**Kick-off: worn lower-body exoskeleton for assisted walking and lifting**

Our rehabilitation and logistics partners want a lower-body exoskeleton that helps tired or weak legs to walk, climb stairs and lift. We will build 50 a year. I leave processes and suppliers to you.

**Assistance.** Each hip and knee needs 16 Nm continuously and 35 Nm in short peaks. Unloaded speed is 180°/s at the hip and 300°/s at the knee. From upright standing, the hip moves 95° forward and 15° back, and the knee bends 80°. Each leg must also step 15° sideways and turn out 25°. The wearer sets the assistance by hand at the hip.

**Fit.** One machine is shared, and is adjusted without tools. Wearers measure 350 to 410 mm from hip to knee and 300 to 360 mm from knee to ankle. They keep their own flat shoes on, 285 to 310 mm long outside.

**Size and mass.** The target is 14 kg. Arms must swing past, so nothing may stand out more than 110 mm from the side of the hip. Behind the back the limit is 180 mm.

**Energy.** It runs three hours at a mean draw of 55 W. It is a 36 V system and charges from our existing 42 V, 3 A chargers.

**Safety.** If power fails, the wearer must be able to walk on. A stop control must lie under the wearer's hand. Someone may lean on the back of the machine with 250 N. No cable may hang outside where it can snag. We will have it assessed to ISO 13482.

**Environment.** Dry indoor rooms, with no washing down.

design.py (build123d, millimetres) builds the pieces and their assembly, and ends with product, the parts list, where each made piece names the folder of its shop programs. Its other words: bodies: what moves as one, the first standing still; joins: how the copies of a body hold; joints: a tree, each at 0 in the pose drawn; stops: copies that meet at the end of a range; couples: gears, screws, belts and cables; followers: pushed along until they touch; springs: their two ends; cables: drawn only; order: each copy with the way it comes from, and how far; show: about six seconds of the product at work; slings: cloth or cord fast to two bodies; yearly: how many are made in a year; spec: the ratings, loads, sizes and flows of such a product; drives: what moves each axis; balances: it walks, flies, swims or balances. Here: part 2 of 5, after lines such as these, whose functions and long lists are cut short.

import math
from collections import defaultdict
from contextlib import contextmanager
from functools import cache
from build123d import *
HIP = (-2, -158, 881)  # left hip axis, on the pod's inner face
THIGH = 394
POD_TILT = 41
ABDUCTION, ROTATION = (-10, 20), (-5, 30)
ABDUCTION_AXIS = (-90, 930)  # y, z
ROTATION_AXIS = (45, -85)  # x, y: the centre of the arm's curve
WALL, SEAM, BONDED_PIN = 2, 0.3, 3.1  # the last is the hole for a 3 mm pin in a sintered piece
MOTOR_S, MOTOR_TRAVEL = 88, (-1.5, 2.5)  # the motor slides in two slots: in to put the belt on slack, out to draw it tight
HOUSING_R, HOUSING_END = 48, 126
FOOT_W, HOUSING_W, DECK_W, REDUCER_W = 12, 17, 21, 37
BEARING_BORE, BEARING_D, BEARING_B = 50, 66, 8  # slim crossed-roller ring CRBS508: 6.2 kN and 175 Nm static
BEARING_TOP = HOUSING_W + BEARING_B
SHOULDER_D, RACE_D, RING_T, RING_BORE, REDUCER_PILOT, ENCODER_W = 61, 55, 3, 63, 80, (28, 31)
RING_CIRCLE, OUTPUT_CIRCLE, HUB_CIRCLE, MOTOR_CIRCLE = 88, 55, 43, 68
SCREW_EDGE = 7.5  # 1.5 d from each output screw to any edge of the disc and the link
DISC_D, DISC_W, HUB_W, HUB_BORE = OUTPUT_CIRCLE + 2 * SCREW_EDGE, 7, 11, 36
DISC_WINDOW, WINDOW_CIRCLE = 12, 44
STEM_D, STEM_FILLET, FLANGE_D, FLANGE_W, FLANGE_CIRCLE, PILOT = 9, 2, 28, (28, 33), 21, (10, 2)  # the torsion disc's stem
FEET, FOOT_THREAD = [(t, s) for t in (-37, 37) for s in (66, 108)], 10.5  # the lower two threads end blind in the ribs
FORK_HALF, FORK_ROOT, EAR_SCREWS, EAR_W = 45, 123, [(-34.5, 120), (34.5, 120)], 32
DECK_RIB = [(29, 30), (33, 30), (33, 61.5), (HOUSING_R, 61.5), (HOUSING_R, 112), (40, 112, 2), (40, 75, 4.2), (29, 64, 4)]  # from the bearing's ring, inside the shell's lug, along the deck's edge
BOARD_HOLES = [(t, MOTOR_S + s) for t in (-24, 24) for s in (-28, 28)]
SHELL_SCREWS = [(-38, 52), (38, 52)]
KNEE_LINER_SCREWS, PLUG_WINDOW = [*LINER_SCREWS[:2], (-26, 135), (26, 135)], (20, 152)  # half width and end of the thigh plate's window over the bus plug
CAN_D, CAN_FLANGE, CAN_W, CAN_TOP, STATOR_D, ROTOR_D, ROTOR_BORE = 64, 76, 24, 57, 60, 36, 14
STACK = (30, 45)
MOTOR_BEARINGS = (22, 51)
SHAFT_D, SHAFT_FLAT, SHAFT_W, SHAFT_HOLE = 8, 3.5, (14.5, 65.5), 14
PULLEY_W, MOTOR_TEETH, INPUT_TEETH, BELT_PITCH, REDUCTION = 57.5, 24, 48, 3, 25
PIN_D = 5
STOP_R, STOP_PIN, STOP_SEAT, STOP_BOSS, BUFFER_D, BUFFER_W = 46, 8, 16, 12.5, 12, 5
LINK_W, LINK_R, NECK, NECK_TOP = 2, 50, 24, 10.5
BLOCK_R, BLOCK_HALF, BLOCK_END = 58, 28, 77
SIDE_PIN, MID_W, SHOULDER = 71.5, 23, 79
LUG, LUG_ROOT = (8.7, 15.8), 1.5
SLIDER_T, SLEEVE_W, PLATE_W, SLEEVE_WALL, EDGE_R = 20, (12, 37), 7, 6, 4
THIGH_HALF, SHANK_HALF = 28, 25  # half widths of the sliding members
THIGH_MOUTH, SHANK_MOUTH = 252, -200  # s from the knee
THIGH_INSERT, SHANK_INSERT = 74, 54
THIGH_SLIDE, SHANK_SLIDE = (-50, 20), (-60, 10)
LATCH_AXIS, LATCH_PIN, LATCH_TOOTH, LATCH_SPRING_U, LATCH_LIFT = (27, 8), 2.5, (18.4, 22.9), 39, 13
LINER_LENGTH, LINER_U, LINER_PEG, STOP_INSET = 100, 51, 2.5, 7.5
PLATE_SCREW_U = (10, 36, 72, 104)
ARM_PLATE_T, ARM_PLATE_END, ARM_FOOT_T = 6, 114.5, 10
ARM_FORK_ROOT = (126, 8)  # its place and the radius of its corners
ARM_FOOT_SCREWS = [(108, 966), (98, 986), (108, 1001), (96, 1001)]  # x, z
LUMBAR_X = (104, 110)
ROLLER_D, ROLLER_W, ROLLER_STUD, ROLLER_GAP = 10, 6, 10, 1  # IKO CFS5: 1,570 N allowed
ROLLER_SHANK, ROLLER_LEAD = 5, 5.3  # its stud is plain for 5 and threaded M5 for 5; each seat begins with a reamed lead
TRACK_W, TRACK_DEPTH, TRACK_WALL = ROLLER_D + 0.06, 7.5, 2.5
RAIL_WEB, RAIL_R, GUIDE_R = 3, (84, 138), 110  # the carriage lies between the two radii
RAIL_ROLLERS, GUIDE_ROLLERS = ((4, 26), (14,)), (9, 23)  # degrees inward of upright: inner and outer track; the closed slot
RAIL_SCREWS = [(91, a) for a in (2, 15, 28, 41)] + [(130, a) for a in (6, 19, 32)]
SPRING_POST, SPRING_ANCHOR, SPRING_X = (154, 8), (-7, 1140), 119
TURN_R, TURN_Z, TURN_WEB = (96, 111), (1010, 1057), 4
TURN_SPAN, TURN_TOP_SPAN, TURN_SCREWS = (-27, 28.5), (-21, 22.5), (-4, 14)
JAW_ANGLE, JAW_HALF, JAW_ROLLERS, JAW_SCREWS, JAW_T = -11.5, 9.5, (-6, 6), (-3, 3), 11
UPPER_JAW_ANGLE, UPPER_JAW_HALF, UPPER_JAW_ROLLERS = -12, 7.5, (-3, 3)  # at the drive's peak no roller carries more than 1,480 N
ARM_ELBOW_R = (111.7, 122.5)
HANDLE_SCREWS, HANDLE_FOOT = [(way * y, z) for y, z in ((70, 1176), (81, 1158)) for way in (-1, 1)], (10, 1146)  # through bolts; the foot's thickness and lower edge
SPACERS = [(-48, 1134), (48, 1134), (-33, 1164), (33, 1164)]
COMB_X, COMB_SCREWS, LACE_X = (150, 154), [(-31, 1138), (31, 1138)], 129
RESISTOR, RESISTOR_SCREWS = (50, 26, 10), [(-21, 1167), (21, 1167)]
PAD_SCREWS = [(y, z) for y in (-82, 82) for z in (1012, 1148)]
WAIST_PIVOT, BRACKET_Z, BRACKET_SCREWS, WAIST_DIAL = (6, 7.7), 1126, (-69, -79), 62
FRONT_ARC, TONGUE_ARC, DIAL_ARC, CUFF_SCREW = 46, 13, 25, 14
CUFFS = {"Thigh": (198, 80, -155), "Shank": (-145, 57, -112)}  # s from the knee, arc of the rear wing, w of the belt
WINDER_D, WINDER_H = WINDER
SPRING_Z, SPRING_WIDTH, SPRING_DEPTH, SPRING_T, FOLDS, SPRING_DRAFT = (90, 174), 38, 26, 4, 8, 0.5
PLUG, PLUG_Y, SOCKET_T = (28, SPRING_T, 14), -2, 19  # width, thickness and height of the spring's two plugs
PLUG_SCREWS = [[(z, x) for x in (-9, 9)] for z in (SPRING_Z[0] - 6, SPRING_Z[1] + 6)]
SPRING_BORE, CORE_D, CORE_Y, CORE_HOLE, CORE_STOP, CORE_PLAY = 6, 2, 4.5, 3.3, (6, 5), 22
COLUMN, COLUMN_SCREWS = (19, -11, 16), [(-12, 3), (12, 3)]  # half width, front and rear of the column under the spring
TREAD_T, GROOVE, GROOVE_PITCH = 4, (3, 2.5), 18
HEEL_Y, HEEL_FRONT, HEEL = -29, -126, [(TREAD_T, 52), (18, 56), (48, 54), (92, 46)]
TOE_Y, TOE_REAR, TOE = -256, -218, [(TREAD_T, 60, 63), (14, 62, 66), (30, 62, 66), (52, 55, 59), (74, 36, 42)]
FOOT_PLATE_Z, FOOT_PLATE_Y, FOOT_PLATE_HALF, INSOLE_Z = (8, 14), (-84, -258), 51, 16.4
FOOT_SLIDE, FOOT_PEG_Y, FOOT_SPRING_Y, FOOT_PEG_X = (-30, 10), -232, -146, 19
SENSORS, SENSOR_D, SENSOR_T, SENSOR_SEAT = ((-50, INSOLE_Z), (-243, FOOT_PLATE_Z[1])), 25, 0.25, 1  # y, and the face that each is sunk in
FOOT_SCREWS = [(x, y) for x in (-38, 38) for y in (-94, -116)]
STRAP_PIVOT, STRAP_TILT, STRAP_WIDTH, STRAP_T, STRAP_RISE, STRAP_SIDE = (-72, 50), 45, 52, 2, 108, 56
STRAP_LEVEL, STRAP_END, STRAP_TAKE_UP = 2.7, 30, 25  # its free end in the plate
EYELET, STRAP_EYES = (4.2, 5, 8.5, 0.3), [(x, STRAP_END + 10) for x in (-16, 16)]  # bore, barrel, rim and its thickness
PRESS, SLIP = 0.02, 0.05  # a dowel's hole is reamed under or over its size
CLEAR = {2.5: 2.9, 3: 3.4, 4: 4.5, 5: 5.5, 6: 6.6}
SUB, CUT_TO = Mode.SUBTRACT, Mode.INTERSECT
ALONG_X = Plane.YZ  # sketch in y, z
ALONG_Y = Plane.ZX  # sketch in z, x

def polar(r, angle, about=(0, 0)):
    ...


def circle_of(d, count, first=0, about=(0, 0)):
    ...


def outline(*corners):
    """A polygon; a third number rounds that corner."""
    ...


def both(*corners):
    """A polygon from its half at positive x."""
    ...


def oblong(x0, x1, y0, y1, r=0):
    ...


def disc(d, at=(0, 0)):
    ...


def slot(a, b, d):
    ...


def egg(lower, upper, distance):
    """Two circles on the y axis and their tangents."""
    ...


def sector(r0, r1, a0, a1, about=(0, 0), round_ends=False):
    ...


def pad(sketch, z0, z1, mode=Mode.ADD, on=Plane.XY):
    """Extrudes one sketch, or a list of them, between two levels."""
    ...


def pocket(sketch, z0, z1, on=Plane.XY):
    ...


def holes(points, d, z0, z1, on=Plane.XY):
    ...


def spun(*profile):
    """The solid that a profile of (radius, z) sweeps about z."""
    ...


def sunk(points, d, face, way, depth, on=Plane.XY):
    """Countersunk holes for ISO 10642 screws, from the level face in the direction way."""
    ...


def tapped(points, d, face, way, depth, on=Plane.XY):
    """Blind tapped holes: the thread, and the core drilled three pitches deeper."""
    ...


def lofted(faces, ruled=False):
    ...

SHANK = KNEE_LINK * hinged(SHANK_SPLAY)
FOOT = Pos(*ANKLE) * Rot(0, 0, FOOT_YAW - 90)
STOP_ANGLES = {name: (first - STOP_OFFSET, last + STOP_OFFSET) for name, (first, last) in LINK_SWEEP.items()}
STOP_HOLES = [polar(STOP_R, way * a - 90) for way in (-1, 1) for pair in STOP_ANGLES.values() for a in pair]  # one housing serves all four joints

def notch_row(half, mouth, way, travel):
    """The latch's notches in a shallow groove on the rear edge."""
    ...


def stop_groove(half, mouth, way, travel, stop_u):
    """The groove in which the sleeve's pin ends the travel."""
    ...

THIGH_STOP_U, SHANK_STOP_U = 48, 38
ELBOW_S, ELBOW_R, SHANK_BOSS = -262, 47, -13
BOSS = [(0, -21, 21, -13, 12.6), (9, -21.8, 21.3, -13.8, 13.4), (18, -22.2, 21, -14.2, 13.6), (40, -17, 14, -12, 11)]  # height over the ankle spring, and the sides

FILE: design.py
ELBOW = [((104, -174, 207), 25, 24, 22), ((119, -158, 208), 58, 24, 25), ((125, -138, 210), 82, 23.5, 27), ((126.5, -118, 210), 94, 22.5, 27)]  # middle, heading, half height, thickness

ELBOW_END = [((125.5, -106, 209.5), 96, 22, 27), ((124.5, -97, 207), 96, 19.5, 27), ((124, -91.5, 202.5), 96, 15, 25), ((123.7, -88.5, 196), 96, 8.5, 20)]


def shank_tube(wall, rows):
    section = lambda half, t: oblong(-half + wall, half - wall * 2.7, -t / 2 + wall, t / 2 - wall, max(EDGE_R + 0.5 - wall, 2))
    turn = lambda a: Pos(ELBOW_R, ELBOW_S, MID_W) * Rot(0, 0, a) * Pos(-ELBOW_R, 0, 0) * Rot(90, 0, 0)
    faces = [section(SHANK_HALF - 0.15, SLIDER_T - 0.3).moved(turn(a) * Pos(0, -drift, 0)) for a, drift in ((0, 0), (12, 0), (30, 0), (48, 0.5), (66, 2))]
    faces += [section(half, t).moved(SHANK.inverse() * Plane(at, x_dir=(0, 0, 1), z_dir=(*polar(1, heading), 0)).location) for at, heading, half, t in rows]
    with BuildPart() as part:
        add(lofted(faces, ruled=wall > 0))
        extrude(faces[0], amount=SHANK_MOUTH + SHANK_INSERT - ELBOW_S + wall, dir=(0, 1, 0))
    return part.part


def spring_socket(on, level, way, face, screws):
    """Takes a plug of the ankle spring. Two screws cross it as pins, into inserts behind it. The core's stop passes the leads' bore, and its wire moves over in a keyhole."""
    (width, thickness, height), across = PLUG, Plane(on.location * ALONG_Y.location)
    behind = PLUG_Y + thickness / 2 + 0.2
    pocket(oblong(-width / 2 - 0.1, width / 2 + 0.1, PLUG_Y - thickness / 2 - 0.2, behind), level, level + way * (height + 0.2), on)
    pocket([disc(CORE_STOP[0] + 0.5, (0, PLUG_Y)), slot((0, PLUG_Y), (0, CORE_Y), CORE_HOLE)], level, level + way * SOCKET_T, on)
    sunk(screws, 3, face, 1, 3, across)
    holes(screws, 6.9, face - 4, face, across)
    holes(screws, 4.2, face, PLUG_Y, across)
    holes(screws, 4, PLUG_Y, behind + 9.5, across)


@cache
def make_left_lower_shank():
    foot, top = Plane(SHANK.inverse() * FOOT), SPRING_Z[1]
    with BuildPart() as part:
        add(shank_tube(0, ELBOW + ELBOW_END))
        add(lofted([oblong(*sides, 4.5).moved(foot.offset(top + z).location) for z, *sides in BOSS]))
        add(shank_tube(3.7, ELBOW), mode=SUB)  # cable way
        pocket(oblong(-8, 10, -6, 8.5, 2), top + SOCKET_T, top + 40, foot)
        spring_socket(foot, top, 1, SHANK_BOSS, PLUG_SCREWS[1])
        notch_row(SHANK_HALF, SHANK_MOUTH, 1, SHANK_SLIDE)
        stop_groove(SHANK_HALF, SHANK_MOUTH, 1, SHANK_SLIDE, SHANK_STOP_U)
    return part.part


# --- Ankle and overshoe
FOLD_PITCH = (SPRING_Z[1] - SPRING_Z[0] - SPRING_T) / FOLDS
SPRING_MIDDLE = sum(SPRING_Z) / 2


def accordion():
    """The folds, in y and z."""
    reach, inner, outer = (SPRING_DEPTH - FOLD_PITCH - SPRING_T) / 2, (FOLD_PITCH - SPRING_T) / 2, (FOLD_PITCH + SPRING_T) / 2
    levels = [SPRING_Z[0] + SPRING_T / 2 + k * FOLD_PITCH for k in range(FOLDS + 1)]
    with BuildSketch() as sketch:
        add([oblong(-reach - 4 * (k == FOLDS), reach + 4 * (k == 0), z - SPRING_T / 2, z + SPRING_T / 2) for k, z in enumerate(levels)])
        add([sector(inner, outer, *((-90, 90) if k % 2 else (90, 270)), (reach if k % 2 else -reach, z + FOLD_PITCH / 2)) for k, z in enumerate(levels[:-1])])
    return sketch.face()


@cache
def ankle_moulding():
    (low, top), (width, thickness, height) = SPRING_Z, PLUG
    plugs = [oblong(PLUG_Y - thickness / 2, PLUG_Y + thickness / 2, z0, z1) for z0, z1 in ((low - height, low + 2), (top - 2, top + height))]
    with BuildPart() as part:
        for face, half in ((accordion(), SPRING_WIDTH / 2), *[(plug, width / 2) for plug in plugs]):
            extrude(face.moved(ALONG_X.location), amount=half, both=True, taper=SPRING_DRAFT)
    return part.part


@cache
def make_ankle_spring():
    """An accordion of 55 Shore D. It follows the heel at 3 N/mm along the leg, under 5% of strain: its folds close after 24 mm, and its steel core lets it stretch by 22."""
    ends = SPRING_Z[0] - PLUG[2], SPRING_Z[1] + PLUG[2]
    with BuildPart() as part:
        add(ankle_moulding())
        holes([(0, PLUG_Y)], SPRING_BORE, *ends)  # the sensors' leads
        holes([(0, CORE_Y)], CORE_HOLE, *ends)
        holes(PLUG_SCREWS[0] + PLUG_SCREWS[1], 3.1, PLUG_Y - PLUG[1], PLUG_Y + PLUG[1], ALONG_Y)
    return part.part


def heel_plan(r, front=HEEL_FRONT):
    return both((r, front), (r, HEEL_Y + r, r))


def toe_plan(half, nose, rear=TOE_REAR):
    with BuildSketch() as sketch:
        with BuildLine():
            Spline((half, TOE_Y), (0.74 * half, TOE_Y - 0.74 * nose), (0, TOE_Y - nose), (-0.74 * half, TOE_Y - 0.74 * nose), (-half, TOE_Y), tangents=((0, -1), (0, 1)))
            Polyline((-half, TOE_Y), (-half, rear), (half, rear), (half, TOE_Y))
        make_face()
    return sketch.face()


def heel_body(inset=0):
    """Creased where it is widest."""
    plans = [heel_plan(r - inset, HEEL_FRONT - inset).moved(Pos(0, 0, z)) for z, r in HEEL]
    return lofted(plans[:2]) + lofted(plans[1:])


def toe_body(inset=0):
    return lofted([toe_plan(half - inset, nose - inset * (1 + (z > 40) * 0.2), TOE_REAR + inset).moved(Pos(0, 0, z)) for z, half, nose in TOE])


HEEL_SPLIT = Plane((0, 0, 42), x_dir=(1, 0, 0), z_dir=(0, -0.18, 1))
TOE_SPLIT = Plane((0, TOE_REAR, 17), x_dir=(1, 0, 0), z_dir=(0, 0.09, 1))
HEEL_GROOVES, TOE_GROOVES = range(-118, 0, GROOVE_PITCH), range(-234, -310, -GROOVE_PITCH)


def plate_tunnel(y0, y1):
    pocket(oblong(-FOOT_PLATE_HALF - 0.25, FOOT_PLATE_HALF + 0.25, y0, y1), FOOT_PLATE_Z[0], FOOT_PLATE_Z[1] + 0.4)


def sensor_seat(y, face, under):
    """A recess for the film and its cover, and a slot that takes the lead down from under the cover's edge."""
    holes([(0, y)], SENSOR_D + 1.4, face - SENSOR_SEAT, face)
    pocket(slot((0, y + SENSOR_D / 2), (0, y + SENSOR_D / 2 + 8), 3.2), under, face)


@cache
def make_heel_sole():
    with BuildPart() as part:
        add(heel_body())
        split(bisect_by=HEEL_SPLIT, keep=Keep.BOTTOM)
        add(heel_body(4.5).split(Plane.XY.offset(INSOLE_Z), Keep.TOP), mode=SUB)
        plate_tunnel(HEEL_FRONT - 1, FOOT_PLATE_Y[0] + 0.3)
        pocket([oblong(way * x, way * (x + 12), y, y + 22, 4) for way in (-1, 1) for x in (16, 31) for y in (-79, -54, -29)], TREAD_T, INSOLE_Z - 2.5)
        sunk(FOOT_SCREWS, 3, TREAD_T, 1, 6)
        sunk(COLUMN_SCREWS, 4, TREAD_T, 1, INSOLE_Z - TREAD_T)
        holes([(0, PLUG_Y)], SPRING_BORE + 0.8, TREAD_T, INSOLE_Z)  # way of the sensors' leads
        pocket(slot((0, PLUG_Y), (0, FOOT_PLATE_Y[0]), SPRING_BORE + 1.4), TREAD_T, INSOLE_Z - 4.5)
        sensor_seat(*SENSORS[0], TREAD_T)
        holes([STRAP_PIVOT], 26.4, -60, 60, ALONG_X)
    return part.part


@cache
def make_heel_cup():
    top, (half, front, rear) = SPRING_Z[0], COLUMN
    with BuildPart() as column:  # a box under the spring: one with the wall all the way up, and screwed down on the sole
        pad(oblong(-half, half, front, 30, 4), 30, top)
        add(heel_body(1), mode=CUT_TO)
        split(bisect_by=HEEL_SPLIT.offset(0.5), keep=Keep.TOP)
        pad(oblong(-half, half, front, rear, 4), INSOLE_Z, 60)
        pocket(oblong(3 - half, half - 3, front + 3, rear - 3, 2), INSOLE_Z + 10, top - SOCKET_T)
        pocket(oblong(-6.5, 6.5, front + 3, rear - 3, 2), INSOLE_Z, INSOLE_Z + 10)
        holes(COLUMN_SCREWS, 5, INSOLE_Z, INSOLE_Z + 10)
    with BuildPart() as part:
        add(heel_body())
        add(heel_body(3), mode=SUB)
        split(bisect_by=HEEL_SPLIT, keep=Keep.TOP)
        pad(outline((40, 0), (40, top), (-25, top, 60), (-66, 83, 25), (-118, 20), (-118, 0)), -60, 60, CUT_TO, ALONG_X)
        add(column.part)
        spring_socket(Plane.XY, top, -1, front, PLUG_SCREWS[0])
        for way in (-1, 1):
            pad(disc(26, STRAP_PIVOT), way * 49, way * STRAP_SIDE, on=ALONG_X)
        holes([STRAP_PIVOT], 5, -STRAP_SIDE, STRAP_SIDE, ALONG_X)
    return part.part


@cache
def make_toe_sole():
    with BuildPart() as part:
        add(toe_body())
        split(bisect_by=TOE_SPLIT, keep=Keep.BOTTOM)
        add(toe_body(4.5).split(Plane.XY.offset(INSOLE_Z), Keep.TOP), mode=SUB)
        plate_tunnel(TOE_REAR + 1, FOOT_PLATE_Y[1] + FOOT_SLIDE[0] - 1)
        pocket([oblong(way * x, way * (x + 12), -311, -293, 4) for way in (-1, 1) for x in (1.5, 16.5)], TREAD_T, INSOLE_Z - 2.5)
        holes([(x, FOOT_PEG_Y) for x in (-FOOT_PEG_X, FOOT_PEG_X)], BONDED_PIN, TREAD_T, FOOT_PLATE_Z[0])
    return part.part


@cache
def make_toe_cap():
    with BuildPart() as part:
        add(toe_body())
        add(toe_body(2.5), mode=SUB)
        split(bisect_by=TOE_SPLIT, keep=Keep.TOP)
        pad(outline((-224, 10), (-226, 19.5), (-264, 33, 40), (-297, 72), (-340, 72), (-340, 10)), -70, 70, CUT_TO, ALONG_X)
    return part.part


def tread(plan, cross_grooves):
    """Cleats between cross grooves and four that run lengthwise."""
    width, depth = GROOVE
    with BuildPart() as part:
        pad(plan, 0, TREAD_T)
        pocket([oblong(-70, 70, y - width / 2, y + width / 2) for y in cross_grooves], 0, depth)
        pocket([oblong(k * GROOVE_PITCH - width / 2, k * GROOVE_PITCH + width / 2, -340, 40) for k in (-1.5, -0.5, 0.5, 1.5)], 0, depth)
    return part.part


@cache
def make_heel_tread():
    return tread(heel_plan(HEEL[0][1]), HEEL_GROOVES)


@cache
def make_toe_tread():
    _, half, nose = TOE[0]
    return tread(both((half, TOE_REAR), (half, TOE_Y - nose, half - 1)), TOE_GROOVES)


@cache
def make_sensor_cover():
    return ring(SENSOR_D + 1, 0, 0, COVER_T)  # stands a film's thickness proud, and passes the foot's weight to it


STRAP_FACE, STRAP_SEAT, STRAP_MOUTH = 9, 13.5, 46

@cache
def make_strap_plate():
    """Carries the instep winder; y runs up the strap and z outward."""
    slit = STRAP_T / 2 + EYELET[3] + 0.3
    with BuildPart() as part:
        pad(egg(32, 29, 60) & oblong(-40, 40, -40, STRAP_MOUTH), 0, STRAP_FACE)
        fillet(part.edges().group_by(Axis.Z)[-1], 1.8)
        add(spun((0, 8), (26, 8), (26, 10), (24, STRAP_SEAT), (0, STRAP_SEAT)))
        pocket([oblong(-40, 40, 31, 31.6), (egg(28.6, 25.6, 60) - egg(28, 25, 60)) & oblong(-40, 40, -40, 31.3)], STRAP_FACE - 0.6, STRAP_FACE + 1)  # the seams of its band and bezel, as grooves
        pocket(oblong(-STRAP_WIDTH / 2 - 0.5, STRAP_WIDTH / 2 + 0.5, STRAP_END - STRAP_TAKE_UP, STRAP_MOUTH + 1), STRAP_LEVEL - slit, STRAP_LEVEL + slit)
        holes([(0, 0)], WINDER_D + 0.2, STRAP_SEAT - WINDER_H, STRAP_SEAT)
        pocket([oblong(math.copysign(10, x), x + math.copysign(2, x), 0, y + 3, 1) for x, y in STRAP_EYES], STRAP_LEVEL, 7.2)  # lanes of the two laces
        sunk([(0, 0)], 4, STRAP_SEAT - WINDER_H, -1, 6)
    return part.part


STRAP_INNER = -2 * STRAP_SIDE - EYELET[3] - STRAP_T / 2
STRAP_ARCH = [(-STRAP_WIDTH / 2, STRAP_INNER, 0), (40, STRAP_INNER, 60), (STRAP_RISE, -76, 28), (STRAP_RISE, -34, 28), (58, STRAP_LEVEL, 24), (STRAP_END, STRAP_LEVEL, 0)]  # its middle line, with the radius of each bend


@cache
def make_instep_strap():
    """Polyester belting coated with urethane, with an eyelet at its pivot and one for each lace."""
    with BuildSketch() as arch:
        with BuildLine():
            add(outline(*STRAP_ARCH, (STRAP_END, -50), (-STRAP_WIDTH / 2, -50)).edges().filter_by(lambda e: min(abs(v.Y + 50) for v in e.vertices()) > 1))
        trace(line_width=STRAP_T)
    with BuildPart() as part:
        pad(arch.sketch, -STRAP_WIDTH / 2, STRAP_WIDTH / 2, on=ALONG_X)
        pad(both((STRAP_WIDTH / 2 + 0.01, -STRAP_WIDTH / 2, STRAP_WIDTH / 2), (STRAP_WIDTH / 2 + 0.01, 130)), -130, 20, CUT_TO)
        holes([(0, 0)], EYELET[1], STRAP_INNER - STRAP_T, STRAP_INNER + STRAP_T)
        holes(STRAP_EYES, EYELET[1], STRAP_LEVEL - STRAP_T, STRAP_LEVEL + STRAP_T)
    return part.part


# --- Drive
RING_SCREWS, REDUCER_SCREWS = [polar(RING_CIRCLE / 2, a - 90) for a in (0, 60, 132, 180, -132, -60)], circle_of(RING_CIRCLE, 6, 30)
OUTPUT_SCREWS, OUTPUT_DOWELS, HUB_SCREWS = circle_of(OUTPUT_CIRCLE, 6), [(0, OUTPUT_CIRCLE / 2)], circle_of(HUB_CIRCLE, 4, 45)
MOTOR_SCREWS, CAP_SCREWS, LEAD_HOLES = circle_of(MOTOR_CIRCLE, 2), circle_of(MOTOR_CIRCLE, 2, 90), circle_of(40, 4, 45)
CABLE_HOLES, CABLE_HOLE_D, HEAD_LEAD_T = [(-23, 52), (23, 52)], 9, -12  # the holes pass a six-way SH plug
FLANGE_SCREWS, DISC_WINDOWS = circle_of(FLANGE_CIRCLE, 6), circle_of(WINDOW_CIRCLE, 6, 90)[1:]


def housing_plan(z0, z1, *shapes):
    """Pads shapes as one, with the radius of the cutter in the corners between them."""
    with BuildSketch() as sketch:
        add(shapes)
        offset(amount=4.1)
        offset(amount=-4.1)
    pad(sketch.sketch, z0, z1)


@cache
def make_drive_housing():
    motor, bosses = (0, MOTOR_S), [disc(STOP_BOSS, p) for p in STOP_HOLES]
    deck = both((HOUSING_R, -HOUSING_R, HOUSING_R), (HOUSING_R, 0), (FORK_HALF, 110, 20), (39.5, HOUSING_END - 0.5, 5))
    ribs = [deck & outline(*[(way * t, *rest) for t, *rest in DECK_RIB][::way]) for way in (-1, 1)]  # they carry the leg's twist to the rear feet
    with BuildPart() as part:
        housing_plan(HOUSING_W, DECK_W, deck, *bosses)
        housing_plan(DECK_W, REDUCER_W - 2, disc(2 * HOUSING_R), *bosses, *ribs)
        pad(disc(2 * HOUSING_R), DECK_W, REDUCER_W)
        pad([slot(hole, foot, 10) for hole, foot in zip(BOARD_HOLES[::2], FEET[::2])], FOOT_W, HOUSING_W)
        pad([offset(outline(*corners), 5, mode=Mode.PRIVATE) for corners in zip(BOARD_HOLES[1::2], FEET[1::2], EAR_SCREWS)], FOOT_W, HOUSING_W)
        holes([(0, 0)], BEARING_D, HOUSING_W, BEARING_TOP)
        holes([(0, 0)], 2 * STOP_R + STOP_BOSS + 0.4, HOUSING_W, HOUSING_W + 0.1)  # the bearing stands proud, so that its ring clamps it
        holes([(0, 0)], SHOULDER_D, BEARING_TOP, REDUCER_W)
        holes([(0, 0)], REDUCER_PILOT, BEARING_TOP + 2.5, REDUCER_W)
        pocket(oblong(HEAD_LEAD_T - 3, HEAD_LEAD_T + 3, 30, 53), REDUCER_W - 4.5, REDUCER_W)  # the read head's lead
        pocket(oblong(-10, 10, MOTOR_S + 20, HOUSING_END + 10, 4.2), HOUSING_W, DECK_W)  # the bus socket
        holes([motor], SHAFT_HOLE, HOUSING_W, DECK_W)
        holes([(t, s + MOTOR_S) for t, s in LEAD_HOLES], 12, HOUSING_W, DECK_W)
        holes(CABLE_HOLES, CABLE_HOLE_D, FOOT_W, DECK_W)
        pocket([slot(*[(t, MOTOR_S + s) for s in MOTOR_TRAVEL], CLEAR[3]) for t, _ in MOTOR_SCREWS], HOUSING_W, DECK_W)  # the belt's take-up
        holes(FEET[1::2] + EAR_SCREWS, 4, FOOT_W, DECK_W)
        tapped(FEET[::2], 4, FOOT_W, 1, FOOT_THREAD)
        holes(BOARD_HOLES, 2.5, FOOT_W, DECK_W)
        holes(SHELL_SCREWS, CLEAR[3], HOUSING_W, DECK_W)
        holes(STOP_HOLES, STOP_PIN - PRESS, HOUSING_W, HOUSING_W + STOP_SEAT)
        holes(STOP_HOLES, STOP_PIN - 0.2, HOUSING_W, HOUSING_W + STOP_SEAT + 0.6)
        tapped(RING_SCREWS, 3, HOUSING_W, 1, 6.5)
        tapped(REDUCER_SCREWS, 3, REDUCER_W, -1, 6.5)
    return part.part


def clamp_ring_blank():
    """Notched round the stop pins; the hip's two holes on either side share a notch."""
    notches = [slot((x, y), (1.3 * x, 1.3 * y), STOP_PIN + 0.8) for x, y in STOP_HOLES]
    notches += [sector(STOP_R - STOP_PIN / 2 + 0.5, 60, *[way * abs(a) - 90 for a in STOP_ANGLES["hip"]]) for way in (-1, 1)]
    return disc(2 * HOUSING_R + 4) - disc(RING_BORE) - notches


@cache
def make_bearing_clamp_ring():
    with BuildPart() as part:
        pad(clamp_ring_blank(), HOUSING_W - RING_T, HOUSING_W)
        holes(RING_SCREWS, CLEAR[3], 0, HOUSING_W)
    return part.part


HUB_TOP, HUB_STEP = BEARING_TOP - 0.1, HOUSING_W - RING_T - 0.5
HUB_PILOT = [(HUB_BORE / 2, HUB_W + 0.5), (23, HUB_W + 0.5), (23.5, HUB_W), (DISC_D / 2 - 0.35, HUB_W), (DISC_D / 2 - 0.05, HUB_W + 0.3), (DISC_D / 2 - 0.05, HUB_STEP)]
HUB_SEAT = [(RING_BORE / 2 - 0.4, HUB_STEP), (RING_BORE / 2 - 0.4, HOUSING_W - 0.5), (RACE_D / 2, HOUSING_W - 0.5), (RACE_D / 2, HOUSING_W), (BEARING_BORE / 2, HOUSING_W), (BEARING_BORE / 2, HUB_TOP - 0.5),
            (BEARING_BORE / 2 - 0.5, HUB_TOP)]


@cache
def make_output_hub():
    with BuildPart() as part:
        add(spun(*HUB_PILOT, *HUB_SEAT, (HUB_BORE / 2, HUB_TOP)))
        holes(OUTPUT_SCREWS, 5, HUB_W, HOUSING_W)
        holes(OUTPUT_DOWELS, 4 - PRESS, HUB_W, HOUSING_W)
        tapped(HUB_SCREWS, 3, HUB_TOP, -1, 6.5)
    return part.part


def hub_ring_blank():
    return disc(RACE_D) - disc(HUB_BORE - 2)


@cache
def make_hub_ring():
    with BuildPart() as part:
        pad(hub_ring_blank(), BEARING_TOP, BEARING_TOP + RING_T)
        sunk(HUB_SCREWS, 3, BEARING_TOP + RING_T, -1, RING_T)
    return part.part


def hexagon(across):
    return outline(*circle_of(across / math.cos(math.radians(30)), 6))


STEM_TOP = [(PILOT[0] / 2 - 0.32, FLANGE_W[1] + PILOT[1]), (PILOT[0] / 2 - 0.02, FLANGE_W[1] + PILOT[1] - 0.3), (PILOT[0] / 2 - 0.02, FLANGE_W[1]), (FLANGE_D / 2, FLANGE_W[1])]
DISC_RIM = [(DISC_D / 2 - 0.05, HUB_W), (DISC_D / 2 - 0.05, DISC_W)]


@cache
def make_torsion_disc():
    """A disc on a stem, hardened as a spring and bolted at both ends, so without play. The stem winds up 0.7 degrees at 40 Nm, at 280 MPa of shear."""
    with BuildPart() as part:
        add(spun((0, STEM_TOP[0][1]), *STEM_TOP, (FLANGE_D / 2, FLANGE_W[0]), (STEM_D / 2, FLANGE_W[0], STEM_FILLET), (STEM_D / 2, HUB_W, STEM_FILLET), *DISC_RIM, (0, DISC_W)))
        holes(FLANGE_SCREWS, CLEAR[4], *FLANGE_W)
        holes(FLANGE_SCREWS, 7.5, DISC_W, HUB_W)  # the flange's screws and their driver pass here
        pocket([slot(p, (2 * p[0], 2 * p[1]), DISC_WINDOW) for p in DISC_WINDOWS], DISC_W, HUB_W)
        holes(OUTPUT_SCREWS, CLEAR[5], DISC_W, HUB_W)
        holes(OUTPUT_DOWELS, 4 + SLIP, DISC_W, HUB_W)
    return part.part


LOW_SEAT, TOP_SEAT = MOTOR_BEARINGS
CAN_INSIDE = [(STATOR_D / 2 + 0.32, CAN_W), (STATOR_D / 2 + 0.02, CAN_W + 0.3), (STATOR_D / 2 + 0.02, STACK[1]), (STATOR_D / 2 - 1, STACK[1]), (STATOR_D / 2 - 1, TOP_SEAT + 2)]
CAN_SEAT = [(8.3, TOP_SEAT + 2), (8, TOP_SEAT + 2.3), (8, TOP_SEAT + 5), (6.5, TOP_SEAT + 5)]
CAN_OUTSIDE = [(CAN_D / 2 - 1, CAN_TOP), (CAN_D / 2, CAN_TOP - 1), (CAN_D / 2, CAN_W + 6), (CAN_FLANGE / 2, CAN_W + 6)]
CAP_TOP = CAN_W + 1.5
CAP_OUTSIDE = [(STATOR_D / 2 - 0.31, CAP_TOP), (STATOR_D / 2 - 0.01, CAP_TOP - 0.3), (STATOR_D / 2 - 0.01, CAN_W), (CAN_FLANGE / 2, CAN_W), (CAN_FLANGE / 2, DECK_W)]
CAP_SEAT = [(8.3, CAP_TOP), (8, CAP_TOP - 0.3), (8, LOW_SEAT), (6.5, LOW_SEAT)]
SHAFT_UPPER = [(SHAFT_D / 2 - 0.3, SHAFT_W[1]), (SHAFT_D / 2, SHAFT_W[1] - 0.3), (SHAFT_D / 2, TOP_SEAT - 0.1), (5, TOP_SEAT - 0.1), (5, STACK[1]), (ROTOR_BORE / 2 - 0.32, STACK[1]), (ROTOR_BORE / 2 - 0.02, STACK[1] - 0.3),
               (ROTOR_BORE / 2 - 0.02, STACK[0]), (8, STACK[0])]
SHAFT_LOWER = [(SHAFT_D / 2 - 0.3, SHAFT_W[0]), (SHAFT_D / 2, SHAFT_W[0] + 0.3), (SHAFT_D / 2, LOW_SEAT + 5), (5, LOW_SEAT + 5), (5, STACK[0] - 1.5), (8, STACK[0] - 1.5)]
MAGNET_SEAT, CAN_VENTS = (6.05, 2.5), circle_of(39, 6)


def flange_waste():
    """What is milled off the motor's flange, between its four screws."""
    return [sector(CAN_D / 2 + 0.1, CAN_D / 2 + 12.5, a + 19, a + 71, round_ends=True) for a in range(0, 360, 90)]


@cache
def make_motor_can():
    with BuildPart() as part:
        add(spun(*CAN_INSIDE, *CAN_SEAT, (6.5, CAN_TOP), *CAN_OUTSIDE, (CAN_FLANGE / 2, CAN_W)))
        holes(MOTOR_SCREWS + CAP_SCREWS, 3, CAN_W, CAN_W + 6)
        holes(CAN_VENTS, 14, STACK[1], CAN_TOP)
        pocket(flange_waste(), CAN_W, CAN_W + 6)
    return part.part


@cache
def make_motor_end_cap():
    with BuildPart() as part:
        add(spun(*CAP_OUTSIDE, (6.5, DECK_W), *CAP_SEAT[::-1]))
        holes(LEAD_HOLES, 12, DECK_W, CAP_TOP)
        pocket(flange_waste(), DECK_W, CAN_W)
        holes(MOTOR_SCREWS, CLEAR[3], DECK_W, CAN_W)
        sunk(CAP_SCREWS, 3, DECK_W, 1, 3)
    return part.part


@cache
def make_motor_shaft():
    low, top = SHAFT_W
    with BuildPart() as part:
        add(spun((0, top), *SHAFT_UPPER, *SHAFT_LOWER[::-1], (0, low)))
        holes([(0, 0)], MAGNET_SEAT[0], low, low + MAGNET_SEAT[1])
        pocket(oblong(-5, 5, SHAFT_FLAT, 5), PULLEY_W, top)
    return part.part


# --- Links
CABLE_BORE = Plane((0, -BLOCK_END, 17.5), z_dir=(0, *polar(1, -23)))
CABLE_SLOT = (4.6, 12.5, -54.2)  # width, middle of its round floor, inner end


def link(top):
    """The arm on a drive's output, with the block of the side hinge; top is the block's outline above the neck."""
    outer, boss = MID_W + SLIDER_T / 2, DISC_D + 4
    root = -math.sqrt(boss ** 2 / 4 - NECK ** 2)  # where the neck leaves the boss
    with BuildPart() as part:
        pad(disc(2 * LINK_R), LINK_W, LINK_W + 2)
        pad([disc(boss), both((NECK, -20), (NECK, -39, 6), (BLOCK_HALF, -47, 4), (BLOCK_HALF, -BLOCK_END))], LINK_W, NECK_TOP)
        fillet([e for e in part.edges().filter_by(Axis.Z) if abs(abs(e.center().X) - NECK) < 0.1 and abs(e.center().Y - root) < 0.1], 3.2)
        fillet([e for e in part.edges().filter_by(Axis.Z) if abs(math.hypot(e.center().X, e.center().Y) - LINK_R) < 0.01 and e.center().Y < -35], 3.2)
        pad(disc(boss), NECK_TOP, HUB_W + 1)
        pad(top, NECK_TOP, outer)
        fillet([e for e in part.edges().filter_by(Axis.Y).group_by(Axis.Z)[-1] if abs(e.center().X) > BLOCK_HALF - 0.1], 3)
        fillet(part.edges().filter_by(Axis.X).group_by(Axis.Y)[0].sort_by(Axis.Z)[0], 8)
        holes([(0, 0)], DISC_D, DISC_W, HUB_W + 1)
        holes([(0, 0)], OUTPUT_CIRCLE - 2 * SCREW_EDGE, LINK_W, DISC_W)
        pocket(slot((0, -15), (0, -52), 7), LINK_W, DISC_W)  # cable way
        pocket(slot((0, -boss / 2 - 5), (0, -52), 7), DISC_W, NECK_TOP)
        pocket(oblong(14, 31.5, -16, 16, 3.2), -BLOCK_END, 6.2 - SIDE_PIN, ALONG_Y)
        add(spun((0, -5), (3, -5), (3, 26), (0, 27.8)).moved(CABLE_BORE.location), mode=SUB)
        pocket(slot((0, 0), (CABLE_SLOT[1], 0), CABLE_SLOT[0]), -BLOCK_END, CABLE_SLOT[2], ALONG_Y)  # the cable is laid in from the wearer's side, with its plugs on
        holes([(-SIDE_PIN, MID_W)], PIN_D - PRESS, -BLOCK_HALF, 22, ALONG_X)
        sunk(OUTPUT_SCREWS, 5, LINK_W, 1, 5)
        holes(OUTPUT_DOWELS, 4 + SLIP, LINK_W, DISC_W)
    return part.part


@cache
def make_left_hip_link():
    return link(oblong(-BLOCK_HALF, BLOCK_HALF, -BLOCK_END, -50) - disc(2 * BLOCK_R))


@cache
def make_left_knee_link():
    return link(outline((-BLOCK_HALF, -BLOCK_END), (BLOCK_HALF, -BLOCK_END), (BLOCK_HALF, -69.5), (-5, -BLOCK_R + 0.4), (-BLOCK_HALF, -BLOCK_R + 2)))  # cut back at the rear for full flexion


def hinge_lugs(part):
    """Two lugs on the shoulder of the part that hangs from a link, with a radius round their roots."""
    pad([oblong(MID_W - 5, MID_W + 5, way * LUG[0], way * LUG[1], 1) for way in (-1, 1)], -SHOULDER, 5 - SIDE_PIN, on=ALONG_Y)
    fillet([e for w in part.faces().filter_by(Axis.Y).filter_by_position(Axis.Y, -SHOULDER - 0.01, -SHOULDER + 0.01)[0].inner_wires() for e in w.edges()], LUG_ROOT)
    holes([(-SIDE_PIN, MID_W)], PIN_D + SLIP, -LUG[1], LUG[1], ALONG_X)


SLIDER_END = THIGH_MOUTH - THIGH - THIGH_INSERT
SLIDER_ROOM, COVER_T, COVER_SHORT = (-THIGH_HALF + 1.5, THIGH_HALF - 13), 1, 34  # the cover ends short, clear of the knee's cable at the shortest setting
SLIDER_HEAD = 16  # the solid end under the lugs
PLUG_WAY, PLUG_WAY_R = 14, 4  # through the head, which the cuff's offset twists


def slider_cover():
    return oblong(SLIDER_ROOM[0] + 2.1, SLIDER_ROOM[1] + 1.9, SLIDER_END + COVER_SHORT, -SHOULDER - 2.1, 2.2)


@cache
def make_left_thigh_slider():
    inner, mouth = MID_W - SLIDER_T / 2, THIGH_MOUTH - THIGH
    with BuildPart() as part:
        pad(oblong(-THIGH_HALF, THIGH_HALF, SLIDER_END, -SHOULDER), inner, inner + SLIDER_T)
        fillet(part.edges().filter_by(Axis.Y).group_by(Axis.Z)[-1], EDGE_R)
        hinge_lugs(part)
        pocket(oblong(SLIDER_ROOM[0] + 4, SLIDER_ROOM[1], SLIDER_END - 10, -SHOULDER - SLIDER_HEAD, 6.2), inner, inner + SLIDER_T - 2)  # cable way
        pocket(oblong(SLIDER_ROOM[0] + 2, SLIDER_ROOM[1] + 2, SLIDER_END - 10, -SHOULDER - 2, 2.2), inner, inner + COVER_T)
        pocket(oblong(inner - PLUG_WAY_R - 1, MID_W, -PLUG_WAY / 2, PLUG_WAY / 2, PLUG_WAY_R), -SHOULDER - SLIDER_HEAD - 2, -SHOULDER + 1, ALONG_Y)  # passes the cable's plug, so that the thigh comes off
        notch_row(THIGH_HALF, mouth, -1, THIGH_SLIDE)
        stop_groove(THIGH_HALF, mouth, -1, THIGH_SLIDE, THIGH_STOP_U)
    return part.part


@cache
def make_slider_cover():
    with BuildPart() as part:
        pad(slider_cover(), 0, COVER_T)
    return part.part


def plate_screws(half, mouth, way):
    return [(side * (half + 3.4), mouth + way * u) for side in (-1, 1) for u in PLATE_SCREW_U]


def sleeve(half, mouth, way, end, closed):
    """A channel, open toward the wearer, with the latch's frame on its rear edge."""
    wide, (inner, outer), at = half + SLEEVE_WALL, SLEEVE_W, lambda u: mouth + way * u
    with BuildPart() as part:
        pad(oblong(-wide, wide, mouth, end), inner, outer)
        fillet(part.edges().filter_by(Axis.Y).group_by(Axis.Z)[-1], EDGE_R)
        pad(outline((wide - 1, at(0)), (wide + 5, at(0), 1), (wide + 5, at(48), 1), (wide, at(48), 3.2), (wide, at(56)), (wide - 1, at(56))), MID_W - 7.5, MID_W + 7.5)
        pocket(oblong(-half - 1, half + 1, at(-10), end + way * (-5 if closed else 10), 3.2 * closed), inner, outer - 3)
        pocket(oblong(6 - half, half - 6, at(6), end - way * 11, 6.2), inner, outer - 1.8)
        pocket(oblong(at(2.5), at(46), MID_W - 5, MID_W + 5, 1.6), half + 2.5, wide + 5, ALONG_X)
        pocket(oblong(at(2.5), at(14), MID_W - 5, MID_W + 5, 1.6), half, wide, ALONG_X)
        holes([(half + LATCH_AXIS[1], at(LATCH_AXIS[0]))], LATCH_PIN - PRESS, MID_W - 7.5, MID_W + 7.5)
        tapped(plate_screws(half, mouth, way), 2.5, inner, 1, 4.3)
    return part.part


@cache
def make_left_thigh_sleeve():
    end, wide, (t, s) = HOUSING_END + 1.5, THIGH_HALF + SLEEVE_WALL, EAR_SCREWS[1]
    with BuildPart() as part:
        add(sleeve(THIGH_HALF, THIGH_MOUTH, -1, end, False))
        for way in (-1, 1):  # ears, screwed on the drive's deck: with the plate under it they make one deep beam
            pad(outline(*[(way * x, y, r) for x, y, r in ((THIGH_HALF + 1, end + 9, 0), (THIGH_HALF + 1, s - 5, 4), (t + 5, s - 5, 4), (t + 5, s + 6, 4), (wide, end + 5, 6.2), (wide, end + 9, 0))]), DECK_W, EAR_W)
        holes(EAR_SCREWS, CLEAR[4], DECK_W, EAR_W)
    return part.part


@cache
def make_left_shank_sleeve():
    with BuildPart() as part:
        add(sleeve(SHANK_HALF, SHANK_MOUTH, 1, -SHOULDER, True))
        hinge_lugs(part)
        pocket(oblong(-4, 4, -SHOULDER - 6, -SHOULDER + 1), SLEEVE_W[0], MID_W)  # cable way
    return part.part


def fork(*onward, root=(FORK_ROOT, 3)):
    """The end of a plate that lies on a drive's feet, round the driver board; two notches lead to the motor's screws."""
    tine = [(FORK_HALF, 59, 4), (29.5, 59, 3), (29.5, MOTOR_S - 4, 1), (37, MOTOR_S - 4, 3), (37, MOTOR_S + 4, 3), (29.5, MOTOR_S + 4, 1), (29.5, *root)]
    return outline(*[(-t, s, r) for t, s, r in tine], *tine[::-1], *onward)


def sleeve_plate_holes(half, mouth, way, stop_u, cuff_s):
    """Screws, pegs of the liners, stop pin, screws of the cuff."""
    return (plate_screws(half, mouth, way), [(side * (half - LINER_PEG), mouth + way * LINER_U) for side in (-1, 1)],
            [(side * (half - STOP_INSET), mouth + way * stop_u) for side in (-1, 1)], [(side * CUFF_SCREW, cuff_s) for side in (-1, 1)])


THIGH_PLATE_HOLES = sleeve_plate_holes(THIGH_HALF, THIGH_MOUTH, -1, THIGH_STOP_U, CUFFS["Thigh"][0])
SHANK_PLATE_HOLES = sleeve_plate_holes(SHANK_HALF, SHANK_MOUTH, 1, SHANK_STOP_U, CUFFS["Shank"][0])


def thigh_plate_blank():
    wide = THIGH_HALF + SLEEVE_WALL
    return fork((FORK_HALF, 118, 20), (wide, 137, 8), (wide, THIGH_MOUTH, 1), (-wide, THIGH_MOUTH, 1), (-wide, 137, 8), (-FORK_HALF, 118, 20)) - oblong(-PLUG_WINDOW[0], PLUG_WINDOW[0], 100, PLUG_WINDOW[1], 6)


def shank_plate_blank():
    return oblong(-SHANK_HALF - SLEEVE_WALL, SHANK_HALF + SLEEVE_WALL, SHANK_MOUTH, -SHOULDER - 1.5, 1)


PLATE_SKIN = 2


def sleeve_plate(blank, half, spans, screws, pegs, stop, cuff):
    pad(blank, PLATE_W, FOOT_W)
    pocket([oblong(5 - half, half - 5, *span, 5.2) for span in spans], PLATE_W + PLATE_SKIN, FOOT_W)
    sunk(screws, 2.5, PLATE_W, 1, FOOT_W - PLATE_W)
    holes(pegs, 3, 0, FOOT_W)
    holes(stop, 3 - PRESS, 0, FOOT_W)
    holes(cuff, 4, 0, FOOT_W)


@cache
def make_thigh_plate():
    with BuildPart() as part:
        sleeve_plate(thigh_plate_blank(), THIGH_HALF, ((PLUG_WINDOW[1] + 6, 190), (210, 247)), *THIGH_PLATE_HOLES)
        holes(FEET, CLEAR[4], 0, FOOT_W)
        holes(KNEE_LINER_SCREWS, 3, 0, FOOT_W)
    return part.part


@cache
def make_shank_plate():
    with BuildPart() as part:
        sleeve_plate(shank_plate_blank(), SHANK_HALF, ((-195, -168), (-137, -86)), *SHANK_PLATE_HOLES)
    return part.part


@cache
def make_slide_liner():
    """x toward the wearer, y along the slide, z out of the slider's edge."""
    h = SLIDER_T / 2
    with BuildPart() as part:
        pad(outline((-5, h + 0.95), (0.95, h + 0.95), (0.95, -h - 0.95), (-5, -h - 0.95), (-5, -h - 0.1), (0.1, -h - 0.1), (0.1, h + 0.1), (-5, h + 0.1)), -LINER_LENGTH / 2, LINER_LENGTH / 2, on=ALONG_Y)
        pocket([oblong(-5, 5, way * 36, way * 51) for way in (-1, 1)], 0, 2)
        pad(disc(2.8, (0, -LINER_PEG)), h + 0.5, h + 3.5, on=ALONG_X)
    return part.part


LATCH_HALF, LATCH_SEAT = 4.6, (5.4, 7.2, 10.5)


@cache
def make_length_latch():
    """A rocker: x along its pin, y into the sleeve, z out of the slider's edge."""
    u, r = LATCH_AXIS
    with BuildPart() as part:
        pad(outline((4, 12, 1), (44.5, 12, 1), (44.5, 7.2), (u + 4, 7.2, 3), (u + 1.5, 4.8, 2), (u - 2, 4.8, 3), (17, 2.5), (14.5, 2.5), (14.5, 6, 1.6), (4, 6)), -LATCH_HALF, LATCH_HALF, on=ALONG_X)
        pad(sector(*LATCH_TOOTH, 183, 220, LATCH_AXIS) & oblong(0, u, -2.6, r), -3, 3, on=ALONG_X)
        holes([LATCH_AXIS], LATCH_PIN + SLIP, -5, 5, ALONG_X)
        holes([(0, LATCH_SPRING_U)], *LATCH_SEAT)
    return part.part


# --- Lumbar plate and hip rails
def about_hip(r, angle, side=-1):
    """y and z of a point so many degrees inward of upright about the abduction axis."""
    y, z = polar(r, 90 - angle, ABDUCTION_AXIS)
    return (-side * y, z)


LUMBAR_ANCHORS = [(way * SPRING_ANCHOR[0], SPRING_ANCHOR[1]) for way in (-1, 1)]
LUMBAR_SCREWS = [(side * y, BRACKET_Z) for y in BRACKET_SCREWS for side in (-1, 1)] + SPACERS + HANDLE_SCREWS
LUMBAR_THREADS = [about_hip(r, a, side) for r, a in RAIL_SCREWS for side in (-1, 1)]
LUMBAR_WINDOWS = ([(8, 1060), (76, 1080), (76, 1108), (36, 1124), (8, 1128)], [(44, 1146), (68, 1143), (68, 1160), (44, 1176)])


def lumbar_blank():
    """Whole between the rails, where the two hips twist it against each other. The guide rollers go in through the curved windows."""
    windows = [outline(*[(way * y, z, 4.2) for y, z in window]) for window in LUMBAR_WINDOWS for way in (-1, 1)]
    windows += [sector(GUIDE_R - 8, GUIDE_R + 8, 90 + way * 5, 90 + way * 29, (-way * ABDUCTION_AXIS[0], ABDUCTION_AXIS[1]), round_ends=True) for way in (-1, 1)]
    return both((60, 992, 12), (92, 1004, 12), (95.5, 1040, 20), (95.5, 1078, 8), (91, 1088, 8), (89, 1184, 14)) - windows


@cache
def make_lumbar_plate():
    x0, x1 = LUMBAR_X
    with BuildPart() as part:
        pad(lumbar_blank(), x0, x1, on=ALONG_X)
        sunk(LUMBAR_SCREWS, 4, x0, 1, x1 - x0, ALONG_X)
        holes(LUMBAR_THREADS, 4, x0, x1, ALONG_X)
        holes(PAD_SCREWS + COMB_SCREWS + RESISTOR_SCREWS, 3, x0, x1, ALONG_X)
        holes(LUMBAR_ANCHORS, 4 - PRESS, x0, x1, ALONG_X)
    return part.part


def hip_sector(r0, r1, a0, a1, **words):
    return sector(r0, r1, 90 - a0, 90 - a1, ABDUCTION_AXIS, **words)


def travel_of(rollers, over):
    """What these rollers run over, and so many degrees more."""
    return rollers[0] + ABDUCTION[0] - over, rollers[-1] + ABDUCTION[1] + over


RAIL_FLOOR = LUMBAR_X[1] + RAIL_WEB
RAIL_TOP, TRACK_X = RAIL_FLOOR + ROLLER_D + TRACK_WALL, RAIL_FLOOR + TRACK_W / 2
RAIL_WINDOWS = [about_hip(r, a) for r, angles in ((94.5, (8.5, 21.5, 34.5)), (127, (12.5, 25.5))) for a in angles]
RIB_TOP, RIB_HALF = RAIL_FLOOR + 4.5, ROLLER_D / 2 + TRACK_WALL
RAIL_FLANGES = [(r + way * ROLLER_GAP / 2, r + way * (ROLLER_GAP + TRACK_DEPTH), r + way * (ROLLER_GAP + TRACK_DEPTH + TRACK_WALL), travel_of(rollers, over))
                for r, way, rollers, over in zip(RAIL_R, (-1, 1), RAIL_ROLLERS, (2.5, 1.5))]  # radii of lip, floor and back; ends

@cache
def make_left_abduction_rail():
    """A channel with a track in each flange, 62 apart, for the hip drive's reaction. The ends of the slot between them are the stops."""
    (inner, _, _, low), (outer, _, _, high) = RAIL_FLANGES
    ends = travel_of(GUIDE_ROLLERS, 0)
    with BuildPart() as part:
        pad(outline(about_hip(inner - 8, low[0]), about_hip(inner, low[0]), about_hip(GUIDE_R + 4, ends[0] - 6) + (8,), about_hip(outer, high[0]), about_hip(outer + 8, high[0]), about_hip(outer + 8, high[1]),
                    about_hip(outer, high[1]), about_hip(GUIDE_R + 4, ends[1] + 5.5) + (8,), about_hip(inner, low[1]), about_hip(inner - 8, low[1])) - disc(2 * inner, ABDUCTION_AXIS), LUMBAR_X[1], RAIL_FLOOR, on=ALONG_X)
        for lip, floor, back, span in RAIL_FLANGES:
            pad(hip_sector(*sorted((lip, back)), *span), LUMBAR_X[1], RAIL_TOP, on=ALONG_X)
            pocket(hip_sector(*sorted((lip, floor)), span[0] - 1, span[1] + 1), RAIL_FLOOR, RAIL_FLOOR + TRACK_W, ALONG_X)
        pad(hip_sector(GUIDE_R - RIB_HALF, GUIDE_R + RIB_HALF, *ends, round_ends=True), LUMBAR_X[1], RIB_TOP, on=ALONG_X)
        pocket(hip_sector(GUIDE_R - TRACK_W / 2, GUIDE_R + TRACK_W / 2, *ends, round_ends=True), LUMBAR_X[1], RIB_TOP, ALONG_X)
        holes(RAIL_WINDOWS, 10, LUMBAR_X[1], RAIL_FLOOR, ALONG_X)
        sunk([about_hip(*p) for p in RAIL_SCREWS], 4, RAIL_FLOOR, -1, RAIL_WEB, ALONG_X)
    return part.part


def track_seat(r, angle, way):
    """Where a roller stands on the carriage's edge, with z along its axis."""
    return Plane((TRACK_X, *about_hip(r, angle)), x_dir=(1, 0, 0), z_dir=(0, *polar(way, 90 - angle)))


def turn_seat(r, angle, z, way=1):
    """A frame on a cylinder about the rotation axis, with z along the radius."""
    return Plane((*polar(r, angle, ROTATION_AXIS), z), x_dir=(0, 0, 1), z_dir=(*polar(way, angle), 0))


def roller_seats(points, face, way, depth, on=Plane.XY):
    """A lead for the stud's plain shank, reamed, and its thread beyond."""
    holes(points, ROLLER_SHANK, face, face + way * ROLLER_LEAD, on)
    holes(points, 5, face + way * ROLLER_LEAD, face + way * depth, on)


TRACK_SEATS = [track_seat(r, a, way) for r, way, rollers in zip(RAIL_R, (-1, 1), RAIL_ROLLERS) for a in rollers]
GUIDE_X, CARRIAGE_FRONT, SPRING_LUG_X, CARRIAGE_RELIEF_X, CARRIAGE_STEP_Z = RIB_TOP + ROLLER_GAP, RAIL_FLOOR + 0.5, RAIL_TOP + 0.5, RAIL_TOP + 4, TURN_Z[1] + 1.5
TURN_TRACK_R, TURN_TRACK_Z = sum(TURN_R) / 2, TURN_Z[0] + TRACK_DEPTH + TRACK_WALL + ROLLER_D / 2
TURN_WEB_Z = (TURN_TRACK_Z + ROLLER_D / 2 + TRACK_WALL, TURN_Z[1] - TRACK_DEPTH - TRACK_WALL)
TURN_SCREW_SEATS = [(a, z, r) for a in TURN_SCREWS for z, r in ((TURN_TRACK_Z, TURN_R[1] - TRACK_DEPTH), (TURN_WEB_Z[1] - 6, TURN_R[0] + TURN_WEB))]


@cache
def make_left_carriage():
    (inner, outer), ((first, last), (top,)), back = RAIL_R, RAIL_ROLLERS, ROTATION_AXIS[0] + TURN_R[0]
    seat = lambda r, a, along: polar(along, -a, about_hip(r, a))
    post = about_hip(*SPRING_POST)
    with BuildPart() as part:
        body = [seat(inner, first, -13) + (3,), about_hip(inner / math.cos(math.radians(last - first) / 2), (first + last) / 2) + (30,), seat(inner, last, 6) + (3,), about_hip(116, 28) + (5,), seat(outer, top, 5), seat(outer, top, -5), about_hip(127, -4) + (5,)]
        pad(outline(*body), CARRIAGE_FRONT, back, on=ALONG_X)
        pad(outline(*body[:5], about_hip(outer, top) + (3.2,), polar(7, 30, post) + (4,), polar(7, 140, post) + (4,), about_hip(131, 3) + (6.2,), body[-1]), SPRING_LUG_X, back, on=ALONG_X)
        pad(disc(2 * TURN_R[0], ROTATION_AXIS), 990, 1100, CUT_TO)
        pocket(hip_sector(GUIDE_R - RIB_HALF - 0.5, GUIDE_R + RIB_HALF + 0.5, -15, 40), CARRIAGE_FRONT, GUIDE_X, ALONG_X)
        pocket([hip_sector(87.5, 99.5, 12, 18, round_ends=True), hip_sector(120.5, 127.5, 0, 9, round_ends=True)], CARRIAGE_FRONT, SPRING_LUG_X, ALONG_X)
        pocket(oblong(-86.5, -66.5, 990, 1056, 5.2), CARRIAGE_RELIEF_X, back, ALONG_X)
        pocket(oblong(-110, -30, CARRIAGE_STEP_Z, 1100), SPRING_X + 15, back, ALONG_X)
        roller_seats([about_hip(GUIDE_R, a) for a in GUIDE_ROLLERS], GUIDE_X, 1, back - GUIDE_X, ALONG_X)
        holes([post], 4 - PRESS, SPRING_LUG_X, back, ALONG_X)
        for on in TRACK_SEATS:
            roller_seats([(0, 0)], 0, -1, ROLLER_STUD + 1.2, on)
            tapped([(0, 0)], 5, -ROLLER_LEAD, -1, ROLLER_STUD + 1.2 - ROLLER_LEAD, on)
        for a, z, _ in TURN_SCREW_SEATS:
            tapped([(0, 0)], 4, 0, -1, 9.6, turn_seat(TURN_R[0], a, z))
    return part.part


def turn_sector(r0, r1, a0, a1, **words):
    return sector(r0, r1, a0, a1, ROTATION_AXIS, **words)


TURN_STOPS = (JAW_ANGLE + JAW_ROLLERS[0] + ROTATION[0], JAW_ANGLE + JAW_ROLLERS[1] + ROTATION[1])


@cache
def make_left_rotation_rail():
    """Tracks above and below, 40 apart, for the hip drive's reaction, and one behind for the leg's weight. The lower track's ends are the stops."""
    (inner, outer), (low, top), track = TURN_R, TURN_Z, (TURN_TRACK_R - TRACK_W / 2, TURN_TRACK_R + TRACK_W / 2)
    with BuildPart() as part:
        pad(turn_sector(inner, outer, *TURN_SPAN), low, TURN_WEB_Z[0])
        pad(turn_sector(inner, inner + TURN_WEB, *TURN_TOP_SPAN), *TURN_WEB_Z)
        pad(turn_sector(inner, outer, *TURN_TOP_SPAN), TURN_WEB_Z[1], top)
        pocket(turn_sector(*track, *TURN_SPAN), top - TRACK_DEPTH, top)
        pocket(turn_sector(*track, *TURN_STOPS, round_ends=True), low, low + TRACK_DEPTH)
        pocket(turn_sector(outer - TRACK_DEPTH, outer + 1, -40, 40), TURN_TRACK_Z - TRACK_W / 2, TURN_TRACK_Z + TRACK_W / 2)
        for a, z, r in TURN_SCREW_SEATS:
            sunk([(0, 0)], 4, 0, -1, 8, turn_seat(r, a, z))
    return part.part


JAW_R = (TURN_TRACK_R - 5.5, 124)
JAW_SCREW_R = sum(ARM_ELBOW_R) / 2
JAW_HOLES = [polar(JAW_SCREW_R, a) for a in JAW_SCREWS]
JAW_SEATS, UPPER_JAW_SEATS = ([polar(TURN_TRACK_R, a) for a in rollers] for rollers in (JAW_ROLLERS, UPPER_JAW_ROLLERS))


def jaw(half, seats):
    """Built about the rotation axis, with the seats of two rollers."""
    with BuildPart() as part:
        pad(outline(*[polar(JAW_R[0] + 1, way * half) + (4,) for way in (1, -1)], polar(JAW_R[1] - 12, 0.5 - half) + (4,), *[polar(JAW_R[1], way * 5.5) + (5,) for way in (-1, 1)], polar(JAW_R[1] - 12, half - 0.5) + (4,)), 0, JAW_T)
        roller_seats(seats, 0, 1, JAW_T)
        sunk(JAW_HOLES, 5, JAW_T, -1, JAW_T)
    return part.part


@cache
def make_roller_jaw():
    return jaw(JAW_HALF, JAW_SEATS)


@cache
def make_upper_roller_jaw():
    return jaw(UPPER_JAW_HALF, UPPER_JAW_SEATS)


ARM_PLATE_Y = HIP[1] - FOOT_W  # its outer face
IN_SIDE_VIEW = Pos(HIP[0], HIP[2]) * Rot(0, 0, -POD_TILT)
ARM_ELBOW_Z, ARM_ELBOW_END = (TURN_Z[0] - ROLLER_GAP, TURN_Z[1] + ROLLER_GAP), JAW_ANGLE + JAW_HALF
ARM_ELBOW_SEATS = [turn_seat(TURN_R[1] + ROLLER_GAP, JAW_ANGLE + a, TURN_TRACK_Z, -1) for a in JAW_ROLLERS]
LOWER_JAW_THREADS, UPPER_JAW_THREADS = ([polar(JAW_SCREW_R, middle + a, ROTATION_AXIS) for a in JAW_SCREWS] for middle in (JAW_ANGLE, UPPER_JAW_ANGLE))
ARM_FOOT_X, ARM_FOOT_Z = 90, (957, TURN_Z[0] - 2)
ARM_PLATE_TOP = (48, ARM_FOOT_Z[1] + 2), (ARM_PLATE_END, ARM_FOOT_Z[1])


@cache
def make_left_arm_elbow():
    """Joins the rollers to the arm plate, round the sweep of the rotation rail."""
    (low, top), face, back, side = ARM_ELBOW_Z, ARM_PLATE_Y, ARM_PLATE_Y - ARM_FOOT_T, Plane.XZ
    with BuildPart() as part:
        with BuildSketch(mode=Mode.PRIVATE) as plan:
            add(turn_sector(*ARM_ELBOW_R, -70, ARM_ELBOW_END) & oblong(0, 200, face, 0))
            add(oblong(ARM_FOOT_X, 200, back, face) & disc(2 * ARM_ELBOW_R[1], ROTATION_AXIS))
            fillet(plan.vertices().sort_by_distance((ARM_PLATE_END + 3, face, 0))[0], 8.2)
        pad(plan.sketch, ARM_FOOT_Z[0], top)
        pad(outline((-80, low), (-134, low, 10), (-163, 985, 10), (face + 1, 974, 10), (face + 1, ARM_FOOT_Z[0]), (back, ARM_FOOT_Z[0]), (back, ARM_FOOT_Z[1]), (face + 2, 1030, 10), (-128, top, 10), (-80, top)), 80, 180, CUT_TO, ALONG_X)
        pocket(turn_sector(60, ARM_ELBOW_R[0], -70, -40), ARM_FOOT_Z[1], top)
        pocket(outline((80, 950), (110, 950), (110, ARM_FOOT_Z[0]), (104, ARM_FOOT_Z[0] + 3), (ARM_FOOT_X, 986), (80, 986)), 160, 190, side)
        pocket(outline((118, 950), (118, ARM_FOOT_Z[0]), (131, 979, 6.2), (140, 979), (140, 950)), 150, 190, side)
        holes(ARM_FOOT_SCREWS, 5, -face, -back, side)
        for on in ARM_ELBOW_SEATS:
            holes([(0, 0)], 8, 0, 2, on)
            roller_seats([(0, 0)], 0, -1, 12, on)
        tapped(LOWER_JAW_THREADS, 5, low, 1, 10.2)
        tapped(UPPER_JAW_THREADS, 5, top, -1, 10.2)
    return part.part


def arm_plate_blank():
    """In x and z: a fork under the drive, and a lap for the elbow's foot."""
    into = lambda x, z, r: (*tuple((IN_SIDE_VIEW.inverse() * Pos(x, z)).position)[:2], r)
    return fork((FORK_HALF + 4.5, 106, 20), into(ARM_PLATE_END, 944, 10), into(*ARM_PLATE_TOP[1], 3), into(*ARM_PLATE_TOP[0], 20), (-FORK_HALF - 3, 108, 30), root=ARM_FORK_ROOT).moved(IN_SIDE_VIEW)
